Many packing halls still stack cartons on pallets by hand at the end of each line. They need an enclosed gantry palletizer cell with one pallet place that lifts, turns and stacks closed cases while people work around it. An integrator buys it, sets it at the end of a customer's line, connects the controls and writes the stacking patterns. The cell must therefore arrive complete, guarded and ready to connect.

Cases arrive end first through a side wall, on a belt 1,170 mm above the floor. A truck sets the empty pallet on the floor from the rear and takes the full one out the same way. Operators need access from the front. The hall is dry and dusty with cardboard, at 5 to 40 °C, and works two shifts.

The maker is a special-machine builder. It has welding, machining, gear cutting, sheet metal, painting and electrical shops, and outside suppliers for castings, mouldings, extrusions, forgings, heat treatment and automation parts.

| Need | Target or limit |
|---|---|
| Case length × width × height | 380–500 × 240–280 × 130–160 mm |
| Payload | 25 kg |
| Rate | 7 cases a minute |
| Placing error | ±10 mm |
| Pallet | 1,000 × 1,200 × 144 mm, 1,200 mm side to the truck |
| Loaded height, with pallet | 1,600 mm |
| Floor space, doors shut | 2,800 × 2,500 mm |
| Clear height of the hall | 4,800 mm |
| Mass | 1,300 kg at most |
| Supply | 400 V three-phase, 6 kW; air at 6 bar |
| Guarding | reach to ISO 13857, open access to ISO 13855 |
| Volume | 30 cells a year |

## Design

**What the case and the pallet ask of the axes**

The smallest case, 240 mm wide, must reach every edge of the pallet, so the gripper's centre has to come within 120 mm of it. The cups must go down to 274 mm for a first layer of 130 mm cases. They must go up to 1,760 mm to carry a 160 mm case over neighbours at 1,600 mm.

I estimate the moving masses, still to be weighed, at 70 kg for the bridge, 15 for the carriage, 29 for the mast with its wrist drive, 9 for the gripper and 25 for the case. X therefore moves 148 kg, Y 78 kg and Z 63 kg. I accelerate at 4 m/s².

**One long mast under a 4.8 m roof**

A telescopic mast would stand lower, but it needs a second set of rails and a second belt stage. A single mast of 2,165 mm reaches 4,357 mm at its upper buffer, which fits the hall, so the simple mast wins.

It is a 66 × 90 mm extrusion in 6063. At full reach the gripper and case push with 34 × 4 = 136 N, 2.0 m below the guide blocks. With a section of 1.2 million mm⁴, the cups swing F L³/3EI = 4.3 mm. The mast's own mass adds to that, and it must settle before release.

**Lifting without a motor on the carriage**

A lift motor and gearbox on the carriage would add 11.8 kg to the 78 kg that Y moves, and its power cable would run in the Y chain. Instead, two 1.5 kW servos stand at the bridge's ends and share one T10 belt, 50 mm wide. It runs from the mast's foot round four carriage idlers, both pulleys and the mast's head. Pulleys turning alike move the carriage; turning against each other, they lift.

Each motor gives 4.8 × 10 × 0.95 / 0.0509 = 896 N. Lifting takes 63 × (9.81 + 4) / 2 = 435 N from each, and moving across 78 × 4 / 2 = 156 N, so 591 N together. Holding the load asks 1.6 N m at each motor, against a 9 N m brake.

This has two prices. Both brakes must hold, or the mast sinks while the carriage runs sideways. Spring-applied clamps on the mast's rails must back them up at every stop, sized for 2 × 63 × 9.81 = 1,236 N. Still to be worked out are which clamps fit the 202 mm between the mast's blocks, and how their air reaches the carriage and is let off at a stop. The Y and Z speeds also add at one pulley, which gives 1.6 m/s at 3,000 rpm, so diagonal moves are slower.

**Keeping a wide bridge square**

Driving the bridge from one side would put about 3 kN on each of two blocks 190 mm apart when the mast stands at the far end. I drive both sides from one 1 kW servo in the middle of the rear beam, through a two-output gearbox and half shafts of 20 mm. It gives 597 N continuously, and 148 × 4 = 592 N is needed while the bridge speeds up; friction comes on top, which only the short peak covers. At the 1,500 N peak, with the mast at one side, that side takes 70 %, or 53 N m. The couplings grip with 85 N m.

The rails sit on folded angles, which are never quite straight. Two rigid sides would force that error into the blocks. The right rail therefore guides the bridge, and the left end hangs on a leaf of 1.5 mm spring steel that gives sideways.

The girders are 50 × 120 mm extrusions with 10 mm walls behind the rails. Half of the 78 kg on one bends it by about 0.1 mm.

**A frame that is also the guard**

Posts are 130 mm square tube with 6 mm walls. The 592 N are shared by four posts, fixed at the top and free to tilt at the foot. They sway 0.3 mm; 80 × 4 tubes would sway 2.2 mm. Plates of 10 and 15 mm, welded into the ends of the folded 4 mm beams, carry that moment into the posts.

Skins are 2 mm sheet with 5 mm polycarbonate windows. There are double doors in front and in the left wall, held by magnetic locks. A door at the rear would have to be opened for every pallet, so a light curtain of 14 mm resolution guards that side. It stands 200 mm behind the posts, on two folded wings of 3 mm under a roof of 2 mm sheet.

**Squaring, gripping and turning**

Two belts bring the case to a stop. An air cylinder with 125 mm of stroke presses it against the fence with 220 N; friction at 0.5 takes 123 N. The bar presses 61 mm above the belt. Over a fence of 24 mm a case under about 7 kg could tip, so the fence rises to 70 mm as far as the case stop, behind which leads and air tubes cross it; light cases are still to be tested. The bar covers widths from 211 mm, and the guides pass 316 mm.

Eight 80 mm cups cover 332 × 192 mm, inside the smallest case. They hold 1,360 N. Carrying 25 kg at 4 m/s² with friction of 0.5 and a factor of 2 takes 890 N. Four rods let the gripper rise 30 mm in a collision, and a sensor then stops the cell.

A 200 W servo turns the wrist through a 22:88 gear pair and a crossed roller bearing. The largest case and the gripper, about 0.8 kg m², need 3 N m for a quarter turn in 1.3 s; 20 N m are there.

**Processes for thirty a year**

Casting and moulding tools have no place at this volume. Extrusion dies do: the girders use 85 m a year and the mast 65 m. Walls, beams and brackets are laser-cut and folded, which asks for cut-back corners and captive nuts. Bearing blocks, stops and plates are milled from 6061 bar and plate. Idlers are turned, with a bearing seat bored from each end. Rails, servos, gearboxes, pulleys, bearings, cups, locks and switchgear are bought.

**Leads to a mast that moves three ways**

The bridge motors' cables rise behind the cabinet to chains on both side beams. The wrist's cable, signal lead and air tube pass the right chain, the front girder and the Y chain. They then cross to a chain of 70 mm radius behind the mast and run down inside it. The ejector's air branches off ahead of the dump valve, so a stop doesn't drop the case.

**Building and reaching it**

Posts, sills and beams come first, then rails and X drive. The bridge is built round its carriage on a bench and lowered in beside its blocks; the 4 mm packer then fills the room this needs. The mast goes down through the carriage, and its foot and gripper follow from below. Belts, conveyor, panels, cabinet, curtain and doors come last.

X belts are tensioned by screws through the front beam, with the front fascia taken off, and the T belt by draw screws at the mast's foot. The switchgear plate comes out whole.

**Check against the brief**

- Case sizes: met, though light cases are still to be tested. The opening leaves 177 mm above the belt's ribs. With the controller's limits 15 mm inside the buffers, the cups work from 250 to 1,816 mm. The lowest case leaves 24 mm for the bellows to shorten.
- Infeed and front access: met. Cases come end first on a belt at 1,132 + 35 + 3 = 1,170 mm, and two doors of 750 mm open the front.
- Payload: met by the sums above.
- Rate: to be tested. Crossing takes 2 × 1.4 s, the deepest drop 2 × 1.4 s, picking 1 s, and gripping and slow travel about 0.7 s: 7.3 s, or 8 a minute. Near the curtain X, Y and Z keep to 0.7 m/s, so the rear rows take up to about 8.5 s.
- Placing error: missed, as the pallet itself can lie 10 mm off centre between its guides. An air cylinder in one guide must press it against the other with over 28 × 9.81 × 0.5 = 137 N. It needs over 20 mm of stroke, a mount without screw heads on the pallet's side, a valve and a tube, which are still to be worked out. The mast's swing is still to be tested.
- Pallet: met, with 1,220 mm between its guides.
- Loaded height: met; the cups need 1,760 mm and work up to 1,816.
- Floor space: met, 2,686 × 2,295 mm over door pulls, reset button and tunnel.
- Hall height: met, 4,357 mm.
- Mass: met by estimate, 1,140 kg; the tunnel, clamps and other parts not yet drawn have 160 kg left.
- Supply: met for power, with little to spare; air still to be shown. Motors total 4.6 kW, which is 5.4 kW drawn at 85 % efficiency if all run at their rating, and the 24 V side draws 0.24 kW. At 4 m/s² and full speed X, Y and Z need only 0.9, 0.4 and 1.0 kW. Pusher and ejector are rated for 6 bar; what filter and tubes leave of it at the ejector is not shown and must be worked out.
- Reach, ISO 13857: missed at the infeed as drawn. The pallet's corner lies 496 mm from the opening, a turning case can come closer, and an arm reaches about 850 mm. The cell must ship with a closed tunnel that runs from the wall 460 mm out, over the customer's belt, and 390 mm in: 850 mm in all. How it closes round the customer's belt, and under the cell's own, where the opening goes 280 mm down, is still to be worked out.
- Open access, ISO 13855: missed under the curtain as drawn; its distance is to be tested. A large case turned at the rear limit comes within 243 mm of the posts' rear faces. A curtain there would allow 0.12 s. Braking from 0.7 m/s at 8 m/s² takes 0.09 s of it, which would leave only 0.03 s for curtain, controller and drives to respond. That is too short, so the curtain stands 200 mm further out, with closed sides and top: 443 / 2,000 − 0.09 leaves 0.13 s, which is still to be tested. The curtain begins 270 mm above the floor and its sides 190 mm, so an arm can reach under to the pallet, 632 mm from the curtain. Curtain and sides must come down further. A person fits between curtain and pallet, so the reset button sits on the right wing and faces the rear, where that space is in view. A full stack hides the 410 mm between conveyor and pallet stop from there, and a person can get in through the doors. A second reset button must therefore sit beside the left doors, where that gap is in view, and be pressed first whenever a door has been open.
- Volume: met; only the extrusions need tools of their own.
- Dust and 5 to 40 °C: not shown. Filtered hall air cools the cabinet; its heat at 40 °C has to be calculated, and the filters, cups and photo-eyes tried in cardboard dust.
- Two shifts: not shown. At 7 a minute, 16 hours bring 6,720 cases a day, from which the life of rails, belts, cables and wrist bearing has yet to be reckoned.

**A mast that can sink and arms that can reach it**

The clamps, the tunnel, the second reset button, the lower curtain and sides, and the pallet's cylinder are not yet in the model that follows. The first four guard people and hold up its release; the cylinder must be in before placing is tested.

design.py (build123d, millimetres) builds the pieces and their assembly, and ends with product, the parts list, where each made piece names the folder of its shop programs. Its other words: bodies: what moves as one, the first standing still; joins: how the copies of a body hold; joints: a tree, each at 0 in the pose drawn; stops: copies that meet at the end of a range; couples: gears, screws, belts and cables; cables: drawn only; order: each copy with the way it comes from, and how far; show: about six seconds of the product at work; yearly: how many are made in a year; spec: the ratings, loads, sizes and flows of such a product; drives: what moves each axis; tools: tool points with their payload. Part 1 of 6:

FILE: design.py
"""Enclosed gantry palletizer cell: a belt-driven bridge (X), a carriage and mast on one differential belt (Y, Z)
a servo wrist with a vacuum gripper, an infeed with side pusher, the guard and the control cabinet."""

import math
from functools import cache
from itertools import pairwise

from build123d import *


# ---------------------------------------------------------------- sizes

# Threads, ISO 261 and ISO 273
PITCH = {3: 0.5, 4: 0.7, 5: 0.8, 6: 1, 8: 1.25, 10: 1.5, 16: 2, 20: 1.5, 22: 1.5, 13.16: 1.337}
CLEAR = {3: 3.4, 4: 4.5, 5: 5.5, 6: 6.6, 8: 9, 10: 11, 22: 22.5}
COUNTERBORE = {4: 8, 5: 10, 6: 11, 8: 15}
CLINCH = {5: (6.4, 8.7, 2), 6: (8.7, 11, 4)}  # self-clinching nuts: shank, body, height
RIVET_NUT = (11, 9, 19)  # M8: shank, thread from and to
WELD_NUT, WELD_HOLE = (14, 6.5, 0.8), 10.5  # DIN 929 M8: flats, height, centring collar; its hole in the sheet
WASHER_T, SMALL_WASHER_T = 1.6, 1  # ISO 7089, M8 and M5
STUD_FLANGE, PLATE_STUD_FLANGE = (14, 2), (9, 1)
G_QUARTER = 13.16  # G1/4, ISO 228
RELIEF = 2.5  # the corners of a folded pan are cut back by so many thicknesses

# Frame. A wall's pieces are drawn with x along the wall, y inward from its outer face, z from the floor.
LENGTH, WIDTH, HEIGHT = 2400, 1780, 2575
POST, POST_WALL, POST_R, POST_PLATE, POST_FOOT = 130, 6, 8, 15, 45
POST_H = HEIGHT - POST_PLATE - POST_FOOT
SIDE, END = LENGTH / 2 - POST, WIDTH / 2 - POST  # half the clear span between two posts
SKIN, LIP, FASCIA_Z, FASCIA_R = 2, 28, 2080, 3
BEAM_T, BEAM_EDGE, BEAM_TOP, SIDE_BEAM_Y, END_BEAM_Y, REAR_BEAM_Z = 4, 30, 2265, 126, 72, 2030
CORNER_T, CORNER_W, CORNER_BOLTS = 15, END_BEAM_Y - 2 * BEAM_T - BEAM_EDGE, (25, 50)  # plates in the end beams' ends; bolts from top and bottom
SIDE_CORNER_T, SIDE_CORNER_W = 10, SIDE_BEAM_Y - 2 * BEAM_T - BEAM_EDGE  # plates in the side beams' ends
BEAM_HOLE = 10  # ISO 273 coarse: each rail is set to the bridge by 1 mm either way
SILL_T, SILL_EDGE, SILL_Z = 3, 32, (57, 230)
HANGER_T, HANGER_L, HANGER_W, HANGER_Y = 3, 95, 32, 46
ANCHOR_T, ANCHOR_W, ANCHOR_H, ANCHOR_TOE = 4, 90, 205, 55
CURTAIN_Z, CURTAIN, CURTAIN_OUT = (270, 2000), 35, 200  # it stands so far behind the posts
WING_T, WING_LEG, WING_SCREW_Z, ROOF_LIP = 3, 50, (-880, -300, 300, 880), 75  # the closed sides and top between posts and curtain
SIGN, SIGN_AT = (720, 180), (-650, SKIN, 2385)

# Wall panels and their windows: (x from, to), (z from, to)
PANEL_DEPTH, PANEL_Z, PANEL_SCREW_Y, PANEL_SCREW_Z = 55, (55, FASCIA_Z), 42, (300, 700, 1200, 1800)
INFEED_PANEL, WINDOW_PANEL, LEFT_PANEL = (-SIDE, -372), (-372, 320), (2 * END - SIDE, SIDE)
INFEED_WINDOW, INFEED_OPENING = ((-1010, -435), (1465, 2025)), ((-1032, -635), (890, 1350))
TALL_WINDOW, LEFT_WINDOW = ((-315, 58), (420, 2025)), ((515, 1010), (1150, 2025))
PANE_T, PANE_LAP, TAPE_W, TAPE_T = 5, 14, 12, 1.1
BEARER_Y, BEARER_Z = (8, 108), (795, 935)

# Doors, drawn from the hinge's edge at mid-height
DOOR_X, DOOR_H, DOOR_MID = (4, 754), 2022, 1066
DOOR_WINDOW = ((112, 648), (-646, 909))
STILE_W, STILE_H, STILE_X, STILE_SLOT, STILE_SLOT_PITCH = 82, 1990, (50, 708), 26, 150
PULL_T, PULL_OUT, PULL_W, PULL_BACK = 2, 55, 58, 35
HINGE_Z, HINGE_W, HINGE_H, HINGE_T, HINGE_OUT, HINGE_SCREW = (-892, -297, 297, 892), 34, 60, 6, 8, 25
DOOR_SWING, GUARD_LOCK_W, GUARD_LOCK_H = 160, 190, 60
ARMATURE, ARMATURE_AT = (48, 38, 10), (696, 975)  # on the top of each leaf's closing stile

# Pallet and its guides
PALLET, PALLET_X = (1000, 1200, 144), 268
GUIDE_T, GUIDE_Y, GUIDE_L, GUIDE_X = 3, 610, 1360, 380

# Profile rails, size 20
RAIL_W, RAIL_H, RAIL_WAIST, RAIL_PITCH, RAIL_SEAT = 20, 17.5, 14.6, 60, 9
BLOCK_H, BLOCK_W, BLOCK_L, BLOCK_STEEL, BLOCK_GAP, BLOCK_HOLES = 30, 44, 77.5, 50.5, 4.6, (18, 16)
X_RAIL, Y_RAIL, Z_RAIL, PUSHER_RAIL = 1980, 1400, 1980, 230
PLATE = 15  # milled aluminium plates

# Buffers: hydraulic shock absorbers M20 x 1.5
BUFFER_D, BUFFER_L, BUFFER_NUT, BUFFER_STROKE, BUFFER_CAP = 20, 70, 6, 15, (14, 5)
BUFFER_H = BUFFER_NUT + BUFFER_STROKE + BUFFER_CAP[1]

# Belts, T10, on pulleys of 32 teeth
BELT_PITCH, PULLEY_TEETH, PULLEY_D, PULLEY_FLANGE = 10, 32, 99.8, 108
PITCH_R = PULLEY_TEETH * BELT_PITCH / (2 * math.pi)
BELT_BACK, TOOTH_H, TOOTH_ROOT, TOOTH_TIP = 2, 2.5, 5.3, 3.5
X_BELT_W, T_BELT_W, X_PULLEY_W, T_PULLEY_W = 32, 50, 40, 58
IDLER_W, CORNER_IDLER_D, X_IDLER_D, AXLE_D, AXLE_COLLAR, AXLE_THREAD, FORK = 56, 60, 94.8, 15, 20, 20, 66
BEARING_6002, BEARING_6204, BEARING_6005 = (15, 20.4, 32, 9), (20, 28.6, 47, 14), (25, 32, 47, 12)  # bore, over the inner ring, outside, width
AXLE_SPIGOT, AXLE_RECESS = 5, (AXLE_D + 0.04, 6)  # the T belt's axles stand in bored recesses
SEAT_GRIP, LEAD_IN = 0.02, 0.5  # bearing seats are N7
KEY_W, KEY_L, KEY_SEAT = 6, 32, 3.5  # DIN 6885 A, for a shaft of 20

# Servo motors and right-angle gearboxes
MOTOR, MOTOR_PILOT, MOTOR_BOLTS, MOTOR_SHAFT, MOTOR_FLANGE = 110, 95, 130, 19, 12
X_MOTOR_L, T_MOTOR_L, PLUG_OUT, PLUG_DROP = 205, 300, 72, 90
GEARBOX, X_NECK, T_NECK, T_SHAFT, INPUT_HUB_D = 90, 165, 95, 25, 55
GEARBOX_PLATE_W, GEARBOX_OUT = 150, GEARBOX / 2 + PLATE

# X axis
CARRIER_T, CARRIER_R, CARRIER_TOP, CARRIER_Z = 6, 8, 43, 2110
CARRIER_FACE = WIDTH / 2 - SIDE_BEAM_Y - CARRIER_T
X_RAIL_X, X_RAIL_Z, X_SHAFT_Z, X_BELT_Y, SHAFT_D = -60, 2235, 2225, 680, 20
X_SHAFT_IN = END_BEAM_Y + CARRIER_T + GEARBOX_OUT  # from the outside of the end wall
X_SHAFT_X = LENGTH / 2 - X_SHAFT_IN
COUPLING_Y, COUPLING_D, COUPLING_L, COUPLING_GAP = 118, 65, 90, 20
CHEEK_T, CHEEK_H, TENSION_TRAVEL, TENSION_NOSE = 20, 64, 10, 24
HALF_SHAFT = (COUPLING_Y + COUPLING_GAP / 2 - X_BELT_Y, FORK / 2 + CHEEK_T)  # its ends, from the belt's middle
X_ENDS = (-875, 725)  # where the mast stands when the buffers are touched
X_STOP_Z, X_STOP_T, X_STOP_W, X_STOP_H = 2142, 36, 54, 60
X_CLAMP_X, X_CLAMP_L, X_CLAMP_H, CLAMP_LID, GROOVE_W, GROOVE_H = -50, 130, 24, 8, 6, 2.6

# Bridge, drawn about its centre at the height of the pulleys
MAST_X, MAST_Y, BRIDGE_Z, MAST_Z, WRIST_TURN = 72, 65, 2375, 1215, -25
MAST_D, MAST_W, MAST_L = 66, 90, 2165
CARRIAGE_IN = MAST_D / 2 + BLOCK_H
GIRDER_W, GIRDER_H = 50, 120
# A quarter of each extruded section
GIRDER_OUTLINE = [(GIRDER_W / 2, GIRDER_H / 2 - 1), (GIRDER_W / 2 - 1, GIRDER_H / 2)]
GIRDER_VOID = [(15, 9), (20, 14), (20, 38), (16, 43), (11, 43), (8, 46), (8, 52), (5, 55)]
MAST_OUTLINE = [(MAST_D / 2, MAST_W / 2 - 1), (MAST_D / 2 - 1, MAST_W / 2)]
MAST_VOID = [(28, 20), (23, 24), (23, 38), (20, 41)]
GIRDER_X = CARRIAGE_IN + PLATE + BLOCK_H + GIRDER_W / 2
# The right rail guides the bridge. On the left one it hangs by a leaf, which gives 2 mm either way to bow and twist of the folded carriers
PACKER_T, LEAF_T, LEAF_W, LEAF_H, STRIP_H, LEAF_ACCESS = 4, 1.5, 244, 130, 20, 12
STRIP_T = PACKER_T - LEAF_T
GIRDER_END = CARRIER_FACE - BLOCK_H - PACKER_T - PLATE
GIRDER_FACE = GIRDER_X + GIRDER_W / 2
END_PLATE_X, END_PLATE_Z, END_PLATE_STEP, X_BLOCK_X = (-128, 185), (-245, 66), (-112, -88), 95
GUSSET_L, GUSSET_Z, GUSSET_TOE = 134, (-88, 55), 45
FACE_PLATE_T, LARGE_FACE_PLATE, SMALL_FACE_PLATE = 1, ((-68, 100), (-22, 56)), ((115, 215), (-35, 25))  # on the front girder: (y from, to), (z from, to)
FLAG_T, FLAG_W, FLAG_H, FLAG_Y = 2, 30, 40, -435
T_GEARBOX_X, T_PULLEY_Y = 109, GIRDER_END + PLATE + GEARBOX_OUT
STRAND = 5  # thickness of the T belt over its teeth
T_RUN = 52.5  # the T belt's runs, from the axes of bridge and mast
BELT_SLOT = (70, 14)
LEAD_HOLE, LEAD_IN_Z, LEAD_OUT_Y = 38, 26, 100  # the wrist's leads run inside the front girder
X_CLAMP_W = 2 * (GIRDER_END - X_BELT_Y)

# Carriage and mast
CARRIAGE_Y, CARRIAGE_Z, CARRIAGE_TOP, CARRIAGE_WAIST = 174, 185, 120, 35
CARRIAGE_NOTCH = (128, -85)  # below this corner the plates stay clear of the X belts with a Y buffer pressed home
Y_BLOCK_Y, Z_BLOCK_Z, Z_RAIL_Y, Z_RAIL_MID = 135, 140, 30, 1108
CORNER = T_RUN + (STRAND + CORNER_IDLER_D) / 2
TIE_D, TIE_AT, CARRIAGE_WINDOW = 16, (102, 165), 100
MAST_HOLE, MAST_PORT_Z = 16, (55, 1240)
HEAD_Z, HEAD_CHEEK, HEAD_SCREW_Z, HEAD_NOTCH = 2225, (-120, 58), (-96, -70), (40, -15)
FOOT_CHEEK_H, FOOT_SCREW_Z = 110, (84, 25)
MAST_STOP_T, MAST_STOP_W, MAST_STOP_H = 24, 80, 45
ANCHOR_BLOCK, ANCHOR_GAP, DRAW_X, GRIP_W, GRIP_L, GRIP_T = (112, 74, 12), 24, 47, 76, 70, 7  # belt anchors at the mast foot
BELT_SQUEEZE = 0.3  # of the belt's back, with the grip screwed home on the anchor's lands
ANCHOR_CHANNEL, BELT_CHANNEL = (GRIP_W + 1, GRIP_T), (T_BELT_W + 1, GRIP_T + BELT_BACK - BELT_SQUEEZE)  # width, depth

# Wrist and gripper
FOOT_PLATE_X, FOOT_PLATE_W = (-60, 148), 160
RING_BORE, RING_SPLIT, RING_D, RING_H, RING_IN_BOLTS, RING_OUT_BOLTS, RING_SUNK = 35, 66, 95, 15, 45, 83, 3
RING_RELIEF, WRIST_BORE = 72, 24
MODULE, PINION_TEETH, GEAR_TEETH, GEAR_W, BACKLASH, GEAR_WINDOW = 2, 22, 88, 12, 0.1, 25
WRIST_MOTOR_X = MODULE * (PINION_TEETH + GEAR_TEETH) / 2
WRIST_MOTOR, WRIST_MOTOR_L, WRIST_PILOT, WRIST_SHAFT = 60, 215, 40, 14
GEAR_SHOULDER, GEAR_SHOULDER_D, GEAR_SPIGOT, PINION_HUB, PINION_HUB_D = 4, 58, 5, 11, 30
PINION_KEY = (5, WRIST_SHAFT / 2 + 2.3)  # keyway, DIN 6885: width, floor from the axis
FLANGE_D, FLANGE_H, FLANGE_PILOT, FLANGE_RECESS, FLANGE_BOLTS = 63, 14, 31.5, 6, 50  # ISO 9409-1-50-4-M6
FLANGE_Z = RING_SUNK - PLATE - RING_H - GEAR_SHOULDER - GEAR_W - FLANGE_H
SLIDE_PLATE, ROD_AT, ROD_D, ROD_WASHER, PAD_TRAVEL = (140, 230, 12), (55, 100), 12, (22, 2), 30
BUSH_D, BUSH_L, BUSH_FLANGE, BUSH_BOLTS, STOP_RING = 21, 57, (42, 6), 32, 2  # linear ball bushings LMF12L
ROD_L = PAD_TRAVEL + STOP_RING + BUSH_L
BUSH_TOP = BUSH_L - BUSH_FLANGE[1] - PLATE
PAD, CUP_AT, CHANNEL, PAD_WINDOW = (340, 250), (126, 56), (18, 5), 62
PAD_Z = -SLIDE_PLATE[2] - PAD_TRAVEL - STOP_RING - BUSH_TOP
LID_W, LID_T, GASKET_T, GASKET_SQUEEZE, EJECTOR_L, SWITCH_L, SWITCH_X = 56, 3, 1, 0.15, 80, 36, -92
CUP_D, CUP_H, CUP_STEM = 80, 55, 30

# Cable chains and trays
CHAIN_W, CHAIN_H, CHAIN_LINK, TRAY_W, TRAY_H, TRAY_T, TRAY_R = 64, 35, 46, 76, 22, 1.5, 2
X_TRAY_Y, X_TRAY_L, Y_TRAY_L, RISER_X = 846, 1960, 1410, (380, 660)
X_CHAIN, X_CHAIN_AT = (927, 118, 2), -927  # lower run, bend radius, upper run
Y_CHAIN, Y_CHAIN_AT = (675, 65, 112), -675
Z_CHAIN, Z_CHAIN_AT, Z_CHAIN_W, Z_CHAIN_H, Z_CHAIN_LINK = (857, 70, 2), 2157, 38, 22, 30  # it stands behind the mast
Z_CHAIN_X, Z_CHAIN_END_Z = MAST_D / 2 + Z_CHAIN_H + 2 * Z_CHAIN[1], 252  # its moving end, on the carriage
BRACKET_T, X_BRACKET_W, X_BRACKET_RISE, Y_BRACKET_W, Z_BRACKET_W = 3, 124, 56, 100, 64
CHAIN_END, CHAIN_END_HOLES = (44, 4), (12, 32)
# The wrist's leads: diameter, and lane in the Y and Z chains
LEADS = ((9, -9), (8, 0.5), (6, 8.5))
LEAD_CLAMP_Y, LEAD_CLAMP_H, LEAD_OFF = 88, 17, 9

# Conveyor, drawn about its centre line at the height of the drums
CONVEYOR_AT, CONVEYOR_W, CONVEYOR_T, CONVEYOR_Y, CONVEYOR_TOP = (-855, 0, 1132), 320, 4, (-965, 860), 31
CONVEYOR_FOOT, CONVEYOR_LIP, FENCE_TOP, FENCE_HIGH = BEARER_Z[1] - CONVEYOR_AT[2], 45, 62, 108  # the fence is high as far as the case stop
DRUM_D, DRUM_WALL, DRUM_L, DRUM_DISC, DRUM_SHAFT, FLANGE_UNIT_T = 70, 3, 306, 10, (-275, 196), 12
DRUM_Y, TAIL_Y, FLAT_BELT_W, FLAT_BELT_T = (-430, 300), (-925, -330), 300, 3
CROWN, CROWN_L = 1, 100  # each end of a drum tapers by so much in diameter
TAIL_SLEEVE, TAKE_UP, TAKE_UP_AT, JACK_L = (16, 10), 12, 24, 35  # jack screws push on a sleeve at each end of a tail roller
SIDE_GUIDE_Y, SIDE_GUIDE_Z, SIDE_GUIDE_WINDOW = (-965, -510), (9, 113), ((-940, -535), (45, 95))
BED_T, BED_Y = 3, ((-880, -485), (-285, 245), (360, 540))
GEARMOTOR_X, GEARMOTOR_W, GEARMOTOR_DROP = -238, 76, 45
STANDOFF_D, STANDOFF_L = 14, -GEARMOTOR_X - GEARMOTOR_W / 2 - CONVEYOR_W / 2
PUSHER_Y, PUSHER_STROKE, PUSHER_BASE_T, PUSHER_BASE_X, PUSHER_W = 450, 125, 8, (-302, 152), 180
PUSHER_BLOCK_X, PUSHER_PLATE_X, BAR_X, BAR, BAR_Y = -257, (-30, 87), 52, (50, 30, 3), (-793, 35)
CYLINDER_X, CYLINDER, CYLINDER_L, SLEEVE_D, SWITCH_SLOT = -15, 40, 165, 10, 5
PORT_IN, PORT_THREAD, THROTTLE_ARM, THROTTLE_H = 12, 4, 11, 30  # the cylinder's M5 ports and the throttles in them
EYE_T, EYE_OUT, EYE_Y, EYE_Z = 17, 62, (-360, -235, -155), 49

# Cabinet, drawn from the middle of its back's lower edge
CABINET_AT, CABINET_W, CABINET_D, CABINET_H, CABINET_T, CABINET_LIP = (710, -WIDTH / 2, 500), 950, 320, 1570, 1.5, 35
CABINET_FRONT, CABINET_GAP, CABINET_SWING, PLINTH_H = 350, 6, 180, 430
BACKPLATE_T, BACKPLATE_RISE, BACKPLATE_Z, SWITCHGEAR_TAB = 2.5, 25, (110, 1470), 3
DOOR_TUBE, DOOR_TUBE_R, DOOR_TUBE_IN, SEAL = 25, 3, 20.5, (10, 4.8)  # the frame inside the door and its seal
FILTER, FILTER_HOLE, SCREEN, SCREEN_HOLE, HANDLE, HANDLE_HOLE = 265, 190, (415, 265), (380, 230), (135, 90), (100, 64)
GLASS, KNOB_Y, LATCH_IN, CAM_Z = (355, 200), -8, 62, CABINET_D - CABINET_FRONT - CABINET_T
AIR_MODULES, AIR_BRACKETS, AIR_OUT = (-112, -50, 12, 74), (-100, 30), 65
ENTRY_HOLES, ENTRY_PITCH, ENTRY_X, ENTRY_Z = 14, 18, -180, (1515, 70)
CABINET_BOLT_X = 420
# Switchgear: width, height, depth, and where each stands on the back plate
SWITCHGEAR = {
    "Servo drive": ((70, 240, 200), (-280, -180, -80), 1300),
    "Wrist drive": ((50, 240, 160), (10,), 1300),
    "Mains filter": ((60, 240, 90), (170,), 1300),
    "Braking resistor": ((60, 240, 70), (280,), 1300),
    "PLC": ((220, 110, 90), (-210,), 920),
    "Safety controller": ((130, 110, 110), (0,), 920),
    "Network switch": ((50, 110, 80), (130,), 920),
    "Power supply": ((80, 110, 125), (240,), 920),
    "Circuit protector": ((60, 110, 100), (320,), 920),
    "Circuit breakers": ((160, 110, 75), (-240,), 610),
    "Contactor": ((50, 110, 95), (-90, -20), 610),
    "Inverter": ((70, 110, 140), (130, 230), 610),
    "Terminal row": ((560, 60, 60), (0,), 320),
}

# ---------------------------------------------------------------- places

PX, NX, PY, NY, UP, DOWN = (1, 0, 0), (-1, 0, 0), (0, 1, 0), (0, -1, 0), (0, 0, 1), (0, 0, -1)
HALF_TURN, FLIP = Rot(0, 0, 180), Rot(180, 0, 0)


def both(size):
    return (-size, size)


def facing(point, z, x=None):
    return Plane(point, x_dir=x, z_dir=z).location


def seats(way, xs, ys, zs):
    """A grid of places whose z points along way: where screws bear, with their heads that way."""
    xs, ys, zs = (v if isinstance(v, (tuple, list, range)) else [v] for v in (xs, ys, zs))
    return [facing((x, y, z), way) for x in xs for y in ys for z in zs]


def circle_seats(way, diameter, count, z, start=0):
    return [Rot(0, 0, start + k * 360 / count) * facing((diameter / 2, 0, z), way) for k in range(count)]


def end_seats(span, t, ys, zs):
    """Seats inside both end flanges of a pan."""
    return seats(PX, span[0] + t, ys, zs) + seats(NX, span[1] - t, ys, zs)


def row(count, pitch):
    return [(k - (count - 1) / 2) * pitch for k in range(count)]


def rail_seats(length):
    return seats(UP, row((length - 14) // RAIL_PITCH + 1, RAIL_PITCH), 0, RAIL_SEAT)


def on(places, spots):
    """Each spot on each place."""
    places, spots = (v if isinstance(v, list) else [v] for v in (places, spots))
    return [place * spot for place in places for spot in spots]


def seen_from(place, *names):
    """The copies of those names in the coordinates of the piece at place."""
    return on(place.inverse(), [spot for name in names for spot in AT[name]])


AT = {}  # the places of every piece's copies

# Frame
RIGHT, LEFT = Pos(0, -WIDTH / 2), Pos(0, WIDTH / 2) * HALF_TURN
FRONT, REAR = Pos(-LENGTH / 2, 0) * Rot(0, 0, -90), Pos(LENGTH / 2, 0) * Rot(0, 0, 90)
SIDES, ENDS = [RIGHT, LEFT], [FRONT, REAR]
POSTS = [Pos(x, y) for x in both(SIDE + POST / 2) for y in both(END + POST / 2)]
POST_NAMES = ["Front right post", "Front left post", "Rear right post", "Rear left post"]
HANGER_SEATS = seats(PX, HANGER_T, 0, (-24, -44))
ANCHOR_SEATS = seats(PY, both(26), ANCHOR_T, (95, 165))
GUIDE_SEATS = seats(UP, row(4, 400), GUIDE_Y - END - 30, GUIDE_T)
PALLET_STOP_SEATS = end_seats(both(GUIDE_Y), GUIDE_T, 32, (92, 128))
AT |= {name: [post * Pos(0, 0, POST_FOOT)] for name, post in zip(POST_NAMES, POSTS)}
AT["Post plate"] = on(POSTS, [Pos(0, 0, POST_FOOT) * FLIP, Pos(0, 0, HEIGHT - POST_PLATE)])
AT["Levelling foot"] = [post * Rot(0, 0, turn) for post, turn in zip(POSTS, (140, -140, -40, 40))]
AT["Floor anchor"] = [post * Rot(0, 0, turn) * Pos(0, POST / 2) for post, turn in zip(POSTS, (180, 0, 0, 180))]
AT["Anchor washer"] = on(AT["Floor anchor"], ANCHOR_SEATS)
AT["Anchor screw"] = on(AT["Anchor washer"], Pos(0, 0, WASHER_T))
AT |= {"Right beam": [RIGHT], "Left beam": [LEFT], "Front beam": [FRONT], "Rear beam": [REAR], "Right sill": [RIGHT], "Left sill": [LEFT]}
CORNER_SEATS = {bottom: end_seats(both(END), BEAM_T + CORNER_T, BEAM_EDGE + CORNER_W / 2, [z for d in CORNER_BOLTS for z in (bottom + d, BEAM_TOP - d)]) for bottom in (FASCIA_Z, REAR_BEAM_Z)}
for name, wall, bottom in (("Front corner plate", FRONT, FASCIA_Z), ("Rear corner plate", REAR, REAR_BEAM_Z)):
    AT[name] = on(wall, [facing((end * (END - BEAM_T), BEAM_EDGE + CORNER_W / 2, (bottom + BEAM_TOP) / 2), (-end, 0, 0), UP) for end in both(1)])
AT["Side corner plate"] = on(SIDES, [facing((end * (SIDE - BEAM_T), BEAM_EDGE + SIDE_CORNER_W / 2, (FASCIA_Z + BEAM_TOP) / 2), (-end, 0, 0), (0, 0, end)) for end in both(1)])
AT["Beam bolt"] = on(SIDES, end_seats(both(SIDE), BEAM_T + SIDE_CORNER_T, (50, SIDE_BEAM_Y - 30), (2110, 2235)))
AT["Corner bolt"] = on(FRONT, CORNER_SEATS[FASCIA_Z]) + on(REAR, CORNER_SEATS[REAR_BEAM_Z])
AT["Sill bolt"] = on(SIDES, end_seats(both(SIDE), SILL_T, 75, (90, 195)))
AT |= {"Side fascia": SIDES, "End fascia": ENDS}
AT["Fascia screw"] = [seat for walls, half in ((SIDES, SIDE), (ENDS, END)) for seat in on(walls, end_seats(both(half), SKIN, 17, (2330, 2490)))]
AT["Fascia hanger"] = [wall * Pos(0, HANGER_Y, HEIGHT - SKIN) * turn * Pos(-half, 0) for walls, half in ((SIDES, SIDE), (ENDS, END)) for wall in walls for turn in (Pos(), HALF_TURN)]
AT["Hanger screw"] = on(AT["Fascia hanger"], HANGER_SEATS)
AT["Sign plate"] = [LEFT * facing(SIGN_AT, PY, PX)]
AT["Pallet"] = [Pos(PALLET_X, 0)]
AT["Pallet guide"] = [Pos(GUIDE_X, 0, SILL_Z[1]) * turn * Pos(0, -GUIDE_Y) for turn in (Pos(), HALF_TURN)]
AT["Guide screw"] = on(AT["Pallet guide"], GUIDE_SEATS)
AT["Pallet stop"] = [Pos(PALLET_X - PALLET[0] / 2, 0) * Rot(0, 0, 90)]
AT["Pallet stop screw"] = on(AT["Pallet stop"], PALLET_STOP_SEATS)

# Panels
RIGHT_BEARER, LEFT_BEARER = ((a + SKIN, b - SKIN) for a, b in (INFEED_PANEL, LEFT_PANEL))
BEARER_BOLT_Z = (BEARER_Z[0] + 30, BEARER_Z[1] - 30)
AT |= {name: [RIGHT] for name in ("Infeed panel", "Window panel", "Infeed pane", "Infeed tape", "Tall pane", "Tall tape", "Right bearer")}
AT |= {name: [LEFT] for name in ("Left panel", "Left pane", "Left tape", "Left bearer")}
AT["Panel screw"] = on(RIGHT, seats(PX, SKIN - SIDE, PANEL_SCREW_Y, PANEL_SCREW_Z)) + on(LEFT, seats(NX, SIDE - SKIN, PANEL_SCREW_Y, PANEL_SCREW_Z))
for wall, (start, stop) in ((RIGHT, INFEED_PANEL), (RIGHT, WINDOW_PANEL), (LEFT, LEFT_PANEL)):
    AT["Panel screw"] += on(wall, seats(DOWN, (start + 80, stop - 80), PANEL_SCREW_Y, (PANEL_Z[0], PANEL_Z[1] - SKIN)))
AT["Seam screw"] = on(RIGHT, seats(NX, WINDOW_PANEL[0] - SKIN, PANEL_SCREW_Y, PANEL_SCREW_Z))
AT["Seam nut"] = on(AT["Seam screw"], Pos(0, 0, -2 * SKIN) * FLIP)
BEARER_SEATS = [seat for wall, span in ((RIGHT, RIGHT_BEARER), (LEFT, LEFT_BEARER)) for seat in on(wall, end_seats(span, BEAM_T, 40, BEARER_BOLT_Z))]
AT["Bearer post bolt"], AT["Bearer bolt"] = BEARER_SEATS[:2] + BEARER_SEATS[6:], BEARER_SEATS[2:6]
AT["Bearer nut"] = on(AT["Bearer bolt"], Pos(0, 0, -BEAM_T - SKIN) * FLIP)
AT["Bearer nut"][:2] = on(AT["Bearer nut"][:2], Pos(0, 0, SKIN))  # these two also pass the window panel's flange

# Doors: a pair in front and a pair in the left wall
DOORWAYS = [FRONT, LEFT * Pos(END - SIDE, 0)]
LEAVES = on(DOORWAYS, [Pos(-END, 0, DOOR_MID), Pos(END, 0, DOOR_MID) * Rot(0, 180, 0)])
HINGE_POST_SEATS, HINGE_DOOR_SEATS = seats(NY, -HINGE_SCREW, -HINGE_T, both(16)), seats(PY, HINGE_SCREW, SKIN, both(16))
PULL_SEATS = seats(PY, STILE_X[1] + 25, LIP + PULL_T, row(5, 450))
GUARD_LOCK_SEATS, ARMATURE_SEATS = seats(DOWN, both(60), 48, -GUARD_LOCK_H), seats(UP, both(12), 0, 4.5)
CURTAIN_SEATS = seats(PY, -38, 4, both((CURTAIN_Z[1] - CURTAIN_Z[0]) / 2 - 25))
AT["Left door skin"] = AT["Left door pane"] = AT["Left door tape"] = on(DOORWAYS, Pos(-END, 0, DOOR_MID))
AT["Right door skin"] = AT["Right door pane"] = AT["Right door tape"] = on(DOORWAYS, Pos(END, 0, DOOR_MID))
AT["Door stile"] = on(LEAVES, [Pos(x, SKIN) for x in STILE_X])
AT["Door pull"] = LEAVES
AT["Pull screw"] = on(LEAVES, PULL_SEATS)
AT["Pull nut"] = on(AT["Pull screw"], Pos(0, 0, -PULL_T - SKIN) * FLIP)
AT["Hinge frame leaf"] = AT["Hinge door leaf"] = on(LEAVES, [Pos(0, 0, z) for z in HINGE_Z])
AT["Hinge post screw"] = on(AT["Hinge frame leaf"], HINGE_POST_SEATS)
AT["Hinge door screw"] = on(AT["Hinge door leaf"], HINGE_DOOR_SEATS)
AT["Guard lock"] = on(DOORWAYS, Pos(0, 0, FASCIA_Z))
AT["Guard lock screw"] = on(AT["Guard lock"], GUARD_LOCK_SEATS)
ARMATURE_SPOTS = [facing((ARMATURE_AT[0], LIP, z), PY, PX) for z in both(ARMATURE_AT[1])]
AT["Lock armature"] = [max(on(leaf, ARMATURE_SPOTS), key=lambda spot: spot.position.Z) for leaf in LEAVES]
AT["Armature screw"] = on(AT["Lock armature"], ARMATURE_SEATS)
AT["Armature nut"] = on(AT["Armature screw"], Pos(0, 0, -ARMATURE_SEATS[0].position.Z - SKIN) * FLIP)
WINGS = [Pos(LENGTH / 2, 0, sum(CURTAIN_Z) / 2) * turn * Pos(0, -END) for turn in (Pos(), FLIP)]
ROOF_SEATS = end_seats(both(END), SKIN, 40, (60, 160))
AT["Right curtain wing"], AT["Left curtain wing"] = WINGS[:1], WINGS[1:]
AT["Wing screw"] = on(WINGS, seats(PX, WING_T, -30, WING_SCREW_Z))
AT["Curtain roof"] = [facing((LENGTH / 2, 0, FASCIA_Z), PX, NY)]
AT["Roof screw"] = on(AT["Curtain roof"], ROOF_SEATS)
AT["Reset button"] = AT["Reset lens"] = [WINGS[0] * facing((CURTAIN_OUT + CURTAIN / 2, -(WING_LEG + WING_T) / 2, -35), PX, PY)]  # in view of the space behind the curtain
AT["Reset nut"] = on(AT["Reset button"], Pos(0, 0, -WING_T) * FLIP)
AT["Wing grommet"] = [WINGS[0] * facing((80, 0, 765), PY)]
AT["Light curtain"] = AT["Light curtain window"] = on(WINGS, Pos(CURTAIN_OUT, 0))
AT["Curtain screw"] = on(AT["Light curtain"], CURTAIN_SEATS)
AT["Beacon base"] = [POSTS[3] * Pos(0, 0, HEIGHT)]
AT |= {f"Beacon {colour} lens": on(AT["Beacon base"], Pos(0, 0, 272 + 62 * k)) for k, colour in enumerate(("green", "amber", "red"))}

# The moving links
BRIDGE, CARRIAGE, MAST = Pos(MAST_X, 0, BRIDGE_Z), Pos(MAST_X, MAST_Y, BRIDGE_Z), Pos(MAST_X, MAST_Y, MAST_Z)
WRIST = MAST * Pos(0, 0, FLANGE_Z) * Rot(0, 0, WRIST_TURN)
GRIPPER = WRIST * Pos(0, 0, PAD_Z)
BLOCK_SEATS = seats(UP, both(BLOCK_HOLES[0]), both(BLOCK_HOLES[1]), BLOCK_H + PLATE)

# X axis
X_STOP_SEATS, MAST_STOP_SEATS = seats(UP, X_STOP_T / 2 - 12, both(18), X_STOP_H), seats(UP, 0, both(Z_RAIL_Y), MAST_STOP_H)
X_BUFFER_SEAT, MAST_BUFFER_SEAT = facing((X_STOP_T / 2, 0, BLOCK_H + PACKER_T + PLATE / 2), PX), facing((MAST_STOP_T / 2, 0, BLOCK_H - PLATE / 2), PX)
BEARING_BLOCK_SEATS = seats(NX, -GEARBOX_OUT - CARRIER_T - BEAM_T, both(18), CHEEK_T / 2)
X_CLAMP_SEATS = seats(PY, both(35), X_CLAMP_W / 2 + 8, 14)
X_LID_SEATS = seats(DOWN, (-55, 0, 55), both(X_BELT_W / 2 + 6), -BELT_BACK - CLAMP_LID)
TENSION_SEAT = facing((END_BEAM_Y - BEAM_T - X_SHAFT_IN, 0, CHEEK_T / 2), NX)
HUB_SEAT, INPUT_SEAT = facing((20, 10, COUPLING_L / 2 - 11), PY), facing((17, 8, -13), PY)
FORK_SIDES = [Pos(0, 0, FORK / 2), FLIP * Pos(0, 0, FORK / 2)]
AT["Rail carrier"], AT["Drive carrier"] = SIDES, [REAR]
RAIL_CARRIER_SEATS = (seats(UP, [x + d for x in row(6, 400) for d in row(3, 22)], SIDE_BEAM_Y - 30, BEAM_TOP + CARRIER_T)
                      + seats(PY, row(5, 450), SIDE_BEAM_Y + CARRIER_T, 2140))
DRIVE_CARRIER_SEATS = (seats(UP, [x + d for x in (-600, -130, 130, 600) for d in row(3, 22)], END_BEAM_Y - 30, BEAM_TOP + CARRIER_T)
                       + seats(PY, both(390), END_BEAM_Y + CARRIER_T, 2180))
AT["Carrier screw"] = on(SIDES, RAIL_CARRIER_SEATS) + on(REAR, DRIVE_CARRIER_SEATS)
AT["X rail"] = [facing((X_RAIL_X, side * CARRIER_FACE, X_RAIL_Z), (0, -side, 0), PX) for side in both(1)]
AT["X rail screw"] = on(AT["X rail"], rail_seats(X_RAIL))
AT["X block"] = [facing((MAST_X + x, side * CARRIER_FACE, X_RAIL_Z), (0, -side, 0), PX) for side in both(1) for x in both(X_BLOCK_X)]
AT["X stop"] = [facing((x + edge + end * (BUFFER_H + X_STOP_T / 2), side * CARRIER_FACE, X_STOP_Z), (0, -side, 0), (-end, 0, 0))
                for side in both(1) for end, x, edge in zip(both(1), X_ENDS, END_PLATE_X)]
AT["X stop screw"] = on(AT["X stop"], X_STOP_SEATS)
AT["X buffer"] = on(AT["X stop"], X_BUFFER_SEAT)
AT["X gearbox"] = AT["X gearbox output"] = AT["X gearbox input"] = [REAR * Pos(0, X_SHAFT_IN, X_SHAFT_Z)]
AT["X motor"] = AT["X motor rotor"] = on(AT["X gearbox"], Pos(0, 0, X_NECK))
AT["Coupling spider"] = [facing((X_SHAFT_X, side * COUPLING_Y, X_SHAFT_Z), (0, side, 0), NX) for side in both(1)]
AT["Coupling hub"] = on(AT["Coupling spider"], [Pos(), Rot(0, 0, 45) * FLIP])
AT["Coupling screw"] = on(AT["Coupling hub"], HUB_SEAT)
AT["Half shaft"] = AT["X pulley"] = AT["X key"] = [facing((X_SHAFT_X, side * X_BELT_Y, X_SHAFT_Z), (0, side, 0), NX) for side in both(1)]
AT["X set screw"] = on(AT["X pulley"], facing((SHAFT_D / 2 - KEY_SEAT + KEY_W + 10, 0, 0), PX))
AT["Pulley spacer"] = on(AT["X pulley"], [turn * Pos(0, 0, X_PULLEY_W / 2) for turn in (Pos(), FLIP)])
AT["Bearing block"] = AT["Shaft bearing inner ring"] = AT["Shaft bearing outer ring"] = on(AT["X pulley"], FORK_SIDES)
AT["Bearing block screw"] = on(AT["Bearing block"], BEARING_BLOCK_SEATS)
AT["X idler"] = AT["X idler axle"] = [facing((-X_SHAFT_X, y, X_SHAFT_Z), PY, PX) for y in both(X_BELT_Y)]
AT["Tension cheek"] = on(AT["X idler"], FORK_SIDES)
AT["Tension cheek screw"] = on(AT["Tension cheek"], BEARING_BLOCK_SEATS)
AT["Tension screw"] = on(AT["Tension cheek"], TENSION_SEAT)
AT["X belt"] = [facing((0, y, X_SHAFT_Z), NY, PX) for y in both(X_BELT_Y)]
AT["X belt clamp"] = AT["X clamp lid"] = [Pos(MAST_X + X_CLAMP_X, 0, X_SHAFT_Z - PITCH_R + BELT_BACK / 2) * turn * Pos(0, X_BELT_Y) for turn in (HALF_TURN, Pos())]
AT["X clamp screw"] = on(AT["X belt clamp"], X_CLAMP_SEATS)
AT["X lid screw"] = on(AT["X belt clamp"], X_LID_SEATS)

# Bridge
GIRDER_SEATS = [seat for way, end in ((NY, -1), (PY, 1)) for seat in seats(way, both(16), end * (GIRDER_END + 6), both(51))]
GEARBOX_SEATS = seats(NY, both(32), -GEARBOX / 2 - 6, both(32))
GEARBOX_PLATE_SEATS = seats(PY, both(62), -GEARBOX / 2, both(22))
MOTOR_SEATS = circle_seats(UP, MOTOR_BOLTS, 4, MOTOR_FLANGE, 45)
X_BRACKET_SEATS, FLAG_SEATS = seats(UP, both(53), 0, BRACKET_T), seats(UP, 0, both(7), FLAG_T)
STRIP_SEATS = seats(UP, row(5, 52), STRIP_H / 2, STRIP_T)
OUTBOARD_SEATS = on(BEARING_BLOCK_SEATS, Pos(0, 0, PLATE - CARRIER_T - BEAM_T))
GUSSET_HOLES = [(PLATE / 2, -74), (PLATE / 2, -20), (40, 0), (GUSSET_L - 14, 0)]  # from the end plate's outer face, and from the girder's middle
AT["Front girder"], AT["Rear girder"] = [BRIDGE * Pos(-GIRDER_X, 0)], [BRIDGE * Pos(GIRDER_X, 0) * HALF_TURN]
GIRDERS = AT["Front girder"] + AT["Rear girder"]
AT["Girder screw"] = on(GIRDERS, GIRDER_SEATS)
AT["Right end plate"], AT["Left end plate"] = ([BRIDGE * Pos(0, y)] for y in both(GIRDER_END))
AT["Rail packer"] = [BRIDGE * facing((0, -GIRDER_END - PLATE, X_RAIL_Z - BRIDGE_Z), NY, PX)]
AT["Leaf strip"] = [BRIDGE * facing((0, GIRDER_END + PLATE + out, END_PLATE_Z[0]), PY, NX) for out in (0, PACKER_T)]
AT["Bridge leaf"] = [AT["Leaf strip"][0] * Pos(0, 0, STRIP_T)]
AT["Strip screw"] = on(AT["Leaf strip"][1], STRIP_SEATS)
X_BLOCK_WASHERS = [on(on(AT["X block"][k:k + 2], BLOCK_SEATS), Pos(0, 0, grip - PLATE)) for k, grip in ((0, PACKER_T + PLATE), (2, LEAF_T))]
AT["X block washer"] = X_BLOCK_WASHERS[0] + X_BLOCK_WASHERS[1]
AT["X block screw"], AT["Leaf screw"] = (on(washers, Pos(0, 0, SMALL_WASHER_T)) for washers in X_BLOCK_WASHERS)
AT["Bridge gusset"] = [BRIDGE * Pos(-GIRDER_FACE - BRACKET_T / 2, 0) * turn * facing((0, GIRDER_END + PLATE, 0), NX, NY) for turn in (HALF_TURN, Pos())]
AT["Gusset screw"] = [facing((gusset * Pos(spot)).position - (BRACKET_T / 2, 0, 0), NX) for gusset in AT["Bridge gusset"] for spot in GUSSET_HOLES]
AT["Large face plate"] = AT["Small face plate"] = [BRIDGE * facing((-GIRDER_FACE - FACE_PLATE_T, 0, 0), PX, PY)]
AT["Girder flag"] = [BRIDGE * Pos(GIRDER_X, FLAG_Y, GIRDER_H / 2)]
AT["Flag screw"] = on(AT["Girder flag"], FLAG_SEATS)
AT["Y rail"] = on(GIRDERS, facing((GIRDER_W / 2, 0, 0), PX, PY))
AT["Y rail screw"] = on(AT["Y rail"], rail_seats(Y_RAIL))
AT["Y block"] = on(CARRIAGE, [facing((side * (GIRDER_X - GIRDER_W / 2), y, 0), (-side, 0, 0), PY) for side in both(1) for y in both(Y_BLOCK_Y)])
AT["Y buffer"] = on(BRIDGE, [facing((-CARRIAGE_IN - PLATE / 2, side * GIRDER_END, 0), (0, -side, 0)) for side in both(1)])
AT["Bridge gearbox"] = AT["Bridge gearbox output"] = AT["Bridge gearbox input"] = [BRIDGE * Pos(T_GEARBOX_X, y) for y in both(T_PULLEY_Y)]
AT["Bridge motor"] = AT["Bridge motor rotor"] = on(AT["Bridge gearbox"], Pos(0, 0, T_NECK))
AT["Gearbox plate"] = [*AT["X gearbox"], AT["Bridge gearbox"][0] * HALF_TURN, AT["Bridge gearbox"][1]]
AT["Gearbox screw"] = on(AT["Gearbox plate"], GEARBOX_SEATS)
AT["X gearbox plate screw"], AT["Gearbox plate screw"] = on(AT["X gearbox"], GEARBOX_PLATE_SEATS), on(AT["Gearbox plate"][1:], GEARBOX_PLATE_SEATS)
AT["Motor screw"] = on(AT["X motor"] + AT["Bridge motor"], MOTOR_SEATS)
AT["Input hub screw"] = on(AT["X motor"] + AT["Bridge motor"], INPUT_SEAT)
AT["Bridge pulley"] = [BRIDGE * facing((0, y, 0), NX, UP) for y in both(T_PULLEY_Y)]
AT["Bridge set screw"] = on(AT["Bridge pulley"], facing((T_SHAFT / 2 + 3 + 10, 0, 0), PX))
OUTBOARD = [BRIDGE * facing((-FORK / 2, side * T_PULLEY_Y, 0), NX, (0, side, 0)) for side in both(1)]  # a bearing at the free end of each pulley's shaft
AT["Bearing block"] = AT["Bearing block"] + OUTBOARD
AT["Outboard bearing inner ring"] = AT["Outboard bearing outer ring"] = on(OUTBOARD, Pos(0, 0, BEARING_6204[3] - BEARING_6005[3]))
AT["Outboard block screw"] = on(OUTBOARD, OUTBOARD_SEATS)
AT["X chain bracket"] = [BRIDGE * Pos(-10, 0, END_PLATE_Z[1]) * turn * Pos(0, GIRDER_END + PLATE / 2) for turn in (HALF_TURN, Pos())]
AT["X bracket screw"] = on(AT["X chain bracket"], X_BRACKET_SEATS)

# Trays and chains
AT["X tray"] = [Pos(0, y, BEAM_TOP) for y in both(X_TRAY_Y)]
AT["Y tray"] = [BRIDGE * Pos(-GIRDER_X, 0, GIRDER_H / 2) * Rot(0, 0, 90)]
AT["X tray screw"], AT["Y tray screw"] = on(AT["X tray"], seats(UP, row(4, 600), 0, TRAY_T)), on(AT["Y tray"], seats(UP, row(4, 400), 0, TRAY_T))
AT["X cable chain"], AT["Y cable chain"] = on(AT["X tray"], Pos(X_CHAIN_AT, 0, TRAY_T)), on(AT["Y tray"], Pos(Y_CHAIN_AT, 0, TRAY_T))
AT["X chain screw"], AT["Y chain screw"] = (on(AT[name], seats(UP, [-x for x in CHAIN_END_HOLES], 0, TRAY_T + CHAIN_END[1])) for name in ("X tray", "Y tray"))

# Carriage
TOP_BRACKET_SEATS = seats(UP, 0, both(20), BRACKET_T)
AT["Front carriage plate"], AT["Rear carriage plate"] = ([CARRIAGE * facing((side * CARRIAGE_IN, 0, 0), (side, 0, 0), (0, side, 0))] for side in both(1))
AT["Corner idler"] = AT["Corner axle"] = on(CARRIAGE, seats(PX, 0, both(CORNER), both(CORNER)))
AT["Carriage tie"] = on(CARRIAGE, seats(PX, 0, both(TIE_AT[0]), both(TIE_AT[1])))
AT["Carriage screw"] = [place * turn * Pos(0, 0, CARRIAGE_IN + PLATE) for turn in (FLIP, Pos()) for place in AT["Corner axle"] + AT["Carriage tie"]]
AT["Z block"] = on(CARRIAGE, [facing((-MAST_D / 2, y, z), NX, UP) for y in both(Z_RAIL_Y) for z in both(Z_BLOCK_Z)])
AT["Y chain bracket"], AT["Z cable bracket"] = ([CARRIAGE * Pos(x, 0, CARRIAGE_Z)] for x in both(CARRIAGE_IN + PLATE / 2))
AT["Carriage bracket screw"] = on(AT["Y chain bracket"] + AT["Z cable bracket"], TOP_BRACKET_SEATS)

# Mast
MAST_FACES = [facing((side * MAST_D / 2, 0, 0), (side, 0, 0), (0, side, 0)) for side in both(1)]  # front, rear
GRIP_SEATS = seats(UP, both(GRIP_W / 2 - 6), (10, 35, 60), BELT_BACK + ANCHOR_BLOCK[2])
DRAW_SEATS = seats(PY, both(DRAW_X), ANCHOR_BLOCK[1], BELT_BACK / 2)  # in the plane of the belt's cords
AT["Mast"] = AT["Foot plate"] = [MAST]
AT["Z rail"] = on(MAST, [facing((-MAST_D / 2, y, Z_RAIL_MID), NX, UP) for y in both(Z_RAIL_Y)])
AT["Z rail screw"] = on(AT["Z rail"], rail_seats(Z_RAIL))
HEAD_CHEEKS, AT["Foot cheek"] = on(MAST * Pos(0, 0, HEAD_Z), MAST_FACES), on(MAST, MAST_FACES)
AT["Head cheek"], AT["Rear head cheek"] = HEAD_CHEEKS[:1], HEAD_CHEEKS[1:]
AT["Head idler"] = AT["Head axle"] = [MAST * facing((0, 0, HEAD_Z), PX)]
AT["Head axle screw"] = on(HEAD_CHEEKS, Pos(0, 0, PLATE))
AT["Head cap"] = [MAST * Pos(0, 0, HEAD_Z + HEAD_CHEEK[1])]
AT["Head cap screw"] = on(AT["Head cap"], seats(UP, both((MAST_D + PLATE) / 2), both(25), BRACKET_T))
AT["Mast stop"] = [AT["Head cheek"][0] * facing((0, HEAD_SCREW_Z[0], PLATE), UP, NY), AT["Foot cheek"][0] * facing((0, FOOT_SCREW_Z[0], PLATE), UP, PY)]
AT["Mast stop screw"] = on(AT["Mast stop"], MAST_STOP_SEATS)
AT["Z buffer"] = on(AT["Mast stop"], MAST_BUFFER_SEAT)
AT |= {f"{axis} buffer nut": AT[f"{axis} buffer"] for axis in "XYZ"}
AT["Mast cheek screw"] = []
for (front, rear), heights in ((HEAD_CHEEKS, HEAD_SCREW_Z), (AT["Foot cheek"], FOOT_SCREW_Z)):
    AT["Mast cheek screw"] += on(front, seats(UP, both(Z_RAIL_Y), heights[1], PLATE)) + on(rear, seats(UP, both(Z_RAIL_Y), heights, PLATE))
AT["Belt anchor"] = AT["Belt grip"] = AT["T belt end"] = on(MAST, [facing((0, side * (T_RUN + STRAND / 2 - BELT_BACK), ANCHOR_GAP), (0, side, 0), (-side, 0, 0)) for side in both(1)])
AT["Grip screw"], AT["Draw screw"] = on(AT["Belt anchor"], GRIP_SEATS), on(AT["Belt anchor"], DRAW_SEATS)
AT["Draw nut"] = on(AT["Draw screw"], Pos(0, 0, -ANCHOR_BLOCK[1]) * FLIP)
AT["Draw lock nut"] = on(AT["Draw screw"], Pos(0, 0, -ANCHOR_BLOCK[1] - ANCHOR_GAP))

# Chain ends, grommets and clamps of the moving leads
CHAIN_END_SEATS, LEAD_CLAMP_SEATS = seats(UP, CHAIN_END_HOLES, 0, CHAIN_END[1]), seats(UP, both(19), 0, LEAD_CLAMP_H)
AT["Chain end"] = [BRIDGE * Pos(-48, y, END_PLATE_Z[1] + X_BRACKET_RISE + BRACKET_T) for y in both(X_TRAY_Y)]
AT["Chain end"] += [CARRIAGE * Pos(-GIRDER_X, -Y_BRACKET_W / 2, CARRIAGE_Z + BRACKET_T) * Rot(0, 0, 90)]
AT["Chain end screw"] = on(AT["Chain end"], CHAIN_END_SEATS)
AT["Chain end nut"] = on(AT["Chain end screw"], Pos(0, 0, -CHAIN_END[1] - BRACKET_T) * FLIP)
AT["Lead grommet"] = [BRIDGE * facing((-GIRDER_X, -GIRDER_END - PLATE, LEAD_IN_Z), NY), BRIDGE * Pos(-GIRDER_X, LEAD_OUT_Y, GIRDER_H / 2),
                      *on(MAST * MAST_FACES[1], [Pos(0, MAST_PORT_Z[1]), Pos(0, MAST_PORT_Z[0], PLATE)])]
AT["Z cable chain"], AT["Z chain end"] = [MAST * facing((MAST_D / 2, 0, Z_CHAIN_AT), PX, DOWN)], [CARRIAGE * facing((Z_CHAIN_X, 0, Z_CHAIN_END_Z), NX, DOWN)]
AT["Z chain screw"] = on(on(AT["Z cable chain"], Pos(Z_CHAIN[0] - CHAIN_END[0], 0)), CHAIN_END_SEATS)
AT["Z chain end screw"] = on(AT["Z chain end"], CHAIN_END_SEATS)
AT["Z chain end nut"] = on(AT["Z chain end screw"], Pos(0, 0, -CHAIN_END[1] - BRACKET_T) * FLIP)
AT["Lead clamp"] = [CARRIAGE * Pos(x, LEAD_CLAMP_Y, CARRIAGE_Z) * Rot(0, 0, -90) for x in both(CARRIAGE_IN + PLATE / 2)]
AT["Lead clamp screw"] = on(AT["Lead clamp"], LEAD_CLAMP_SEATS)

# All seven idlers run on the same bearings
IDLERS = AT["X idler"] + AT["Corner idler"] + AT["Head idler"]
IDLER_ENDS = [turn * Pos(0, 0, IDLER_W / 2) for turn in (Pos(), FLIP)]
AT["Idler bearing inner ring"] = AT["Idler bearing outer ring"] = on(on(IDLERS, IDLER_ENDS), Pos(0, 0, -BEARING_6002[3]))
AT["Short spacer"], AT["Long spacer"] = on(AT["X idler"] + AT["Head idler"], IDLER_ENDS), on(AT["Corner idler"], IDLER_ENDS)

# Wrist and gripper
RING_OUT_SEATS = circle_seats(DOWN, RING_OUT_BOLTS, 8, 4.4, 22.5)

RING_IN_SEATS = circle_seats(DOWN, RING_IN_BOLTS, 8, 0, 22.5)
GEAR_SEATS = circle_seats(DOWN, RING_IN_BOLTS, 8, FLANGE_H + 2, 22.5)
FLANGE_SEATS = circle_seats(DOWN, FLANGE_BOLTS, 4, 7 - SLIDE_PLATE[2], 45)
WRIST_MOTOR_SEATS = circle_seats(DOWN, 52, 4, -PLATE, 45)
CRASH_SENSOR_SEATS = seats(UP, both(10), 0, 10)
VALVE_SEATS = seats(UP, 0, both(19), 6)
BUSH_SEATS = circle_seats(DOWN, BUSH_BOLTS, 4, -PLATE - BUSH_FLANGE[1] + 4, 45)
CUPS = [(x, y) for x in row(4, 2 * CUP_AT[0] / 3) for y in both(CUP_AT[1])]  # one row on each flap of a carton
AT["Foot plate screw"] = on(MAST, seats(DOWN, both((MAST_D + PLATE) / 2), both(38), 7 - PLATE))
AT["Wrist bearing outer ring"] = [MAST * Pos(0, 0, RING_SUNK - PLATE - RING_H)]
AT["Wrist bearing inner ring"] = on(AT["Wrist bearing outer ring"], Rot(0, 0, WRIST_TURN))
AT["Wrist bearing screw"] = on(AT["Wrist bearing outer ring"], RING_OUT_SEATS)
AT["Wrist motor"] = [MAST * Pos(WRIST_MOTOR_X, 0)]
AT["Wrist motor screw"] = on(AT["Wrist motor"], WRIST_MOTOR_SEATS)
PINION_TURN = Rot(0, 0, (180 / PINION_TEETH - WRIST_TURN * GEAR_TEETH / PINION_TEETH) % (360 / PINION_TEETH))
AT["Wrist motor shaft"] = on(AT["Wrist motor"], PINION_TURN)
AT["Wrist pinion"] = on(AT["Wrist motor shaft"], Pos(0, 0, FLANGE_Z + FLANGE_H))
AT["Pinion set screw"] = on(AT["Wrist pinion"], facing((WRIST_SHAFT / 2 + 2 + 5, 0, GEAR_W + PINION_HUB / 2), PX))
AT["Wrist gear"] = AT["Slide plate"] = AT["Centring ring"] = AT["Cable liner"] = [WRIST]
AT["Gear screw"], AT["Flange screw"] = on(WRIST, GEAR_SEATS), on(WRIST, FLANGE_SEATS)
AT["Flange dowel"] = [WRIST * Pos(FLANGE_BOLTS / 2, 0, -8)]
AT["Guide rod"] = on(WRIST, seats(DOWN, both(ROD_AT[0]), both(ROD_AT[1]), -SLIDE_PLATE[2]))
AT["Rod washer"] = on(AT["Guide rod"], Pos(0, 0, ROD_L))
AT["Guide rod screw"] = on(WRIST, seats(UP, both(ROD_AT[0]), both(ROD_AT[1]), 0))
AT["Rod end screw"] = on(AT["Rod washer"], Pos(0, 0, ROD_WASHER[1]))
AT["Crash sensor"] = [WRIST * facing((-SLIDE_PLATE[0] / 2, 0, -SLIDE_PLATE[2] / 2), NX, PY)]
AT["Crash sensor screw"] = on(AT["Crash sensor"], CRASH_SENSOR_SEATS)
AT["Vacuum plate"] = AT["Channel gasket"] = [GRIPPER]
AT["Channel lid"] = [GRIPPER * Pos(0, 0, GASKET_T - GASKET_SQUEEZE)]
AT["Guide bush"] = on(GRIPPER, seats(UP, both(ROD_AT[0]), both(ROD_AT[1]), 0))
AT["Bush screw"], AT["Stop ring"] = on(AT["Guide bush"], BUSH_SEATS), on(AT["Guide bush"], Pos(0, 0, BUSH_TOP))
AT["Cup fitting"] = on(GRIPPER, [Pos(x, y, -PLATE) for x, y in CUPS])
AT["Suction cup"] = on(AT["Cup fitting"], Pos(0, 0, -CUP_STEM))
AT["Channel screw"] = on(AT["Channel lid"], seats(UP, row(4, 92), both(CUP_AT[1] + 19), LID_T) + seats(UP, both(CUP_AT[0] + 19), both(25), LID_T)
                         + seats(UP, both(48), both(CUP_AT[1] - 19), LID_T) + seats(UP, both(CUP_AT[0] - 19), both(25), LID_T))
AT["Ejector"] = on(AT["Channel lid"], Pos(-CUP_AT[0], 0, LID_T) * Rot(0, 0, 90))
AT["Vacuum switch"] = on(AT["Channel lid"], Pos(SWITCH_X, CUP_AT[1], LID_T))
AT["Ejector screw"] = on(AT["Ejector"] + AT["Vacuum switch"], VALVE_SEATS)

# Conveyor and pusher
CONVEYOR = Pos(CONVEYOR_AT)
PUSHER = CONVEYOR * Pos(0, PUSHER_Y, CONVEYOR_TOP + PUSHER_BASE_T)
CHEEK_FACES = [facing((side * CONVEYOR_W / 2, 0, 0), (side, 0, 0), PY) for side in both(1)]
FLANGE_UNIT_SEATS = seats(UP, both(45), 0, FLANGE_UNIT_T)
PHOTO_EYE_SEATS = seats(UP, 0, (-36, -24), EYE_T)
CYLINDER_SEATS = seats(NX, -CONVEYOR_T, both(13), both(13))
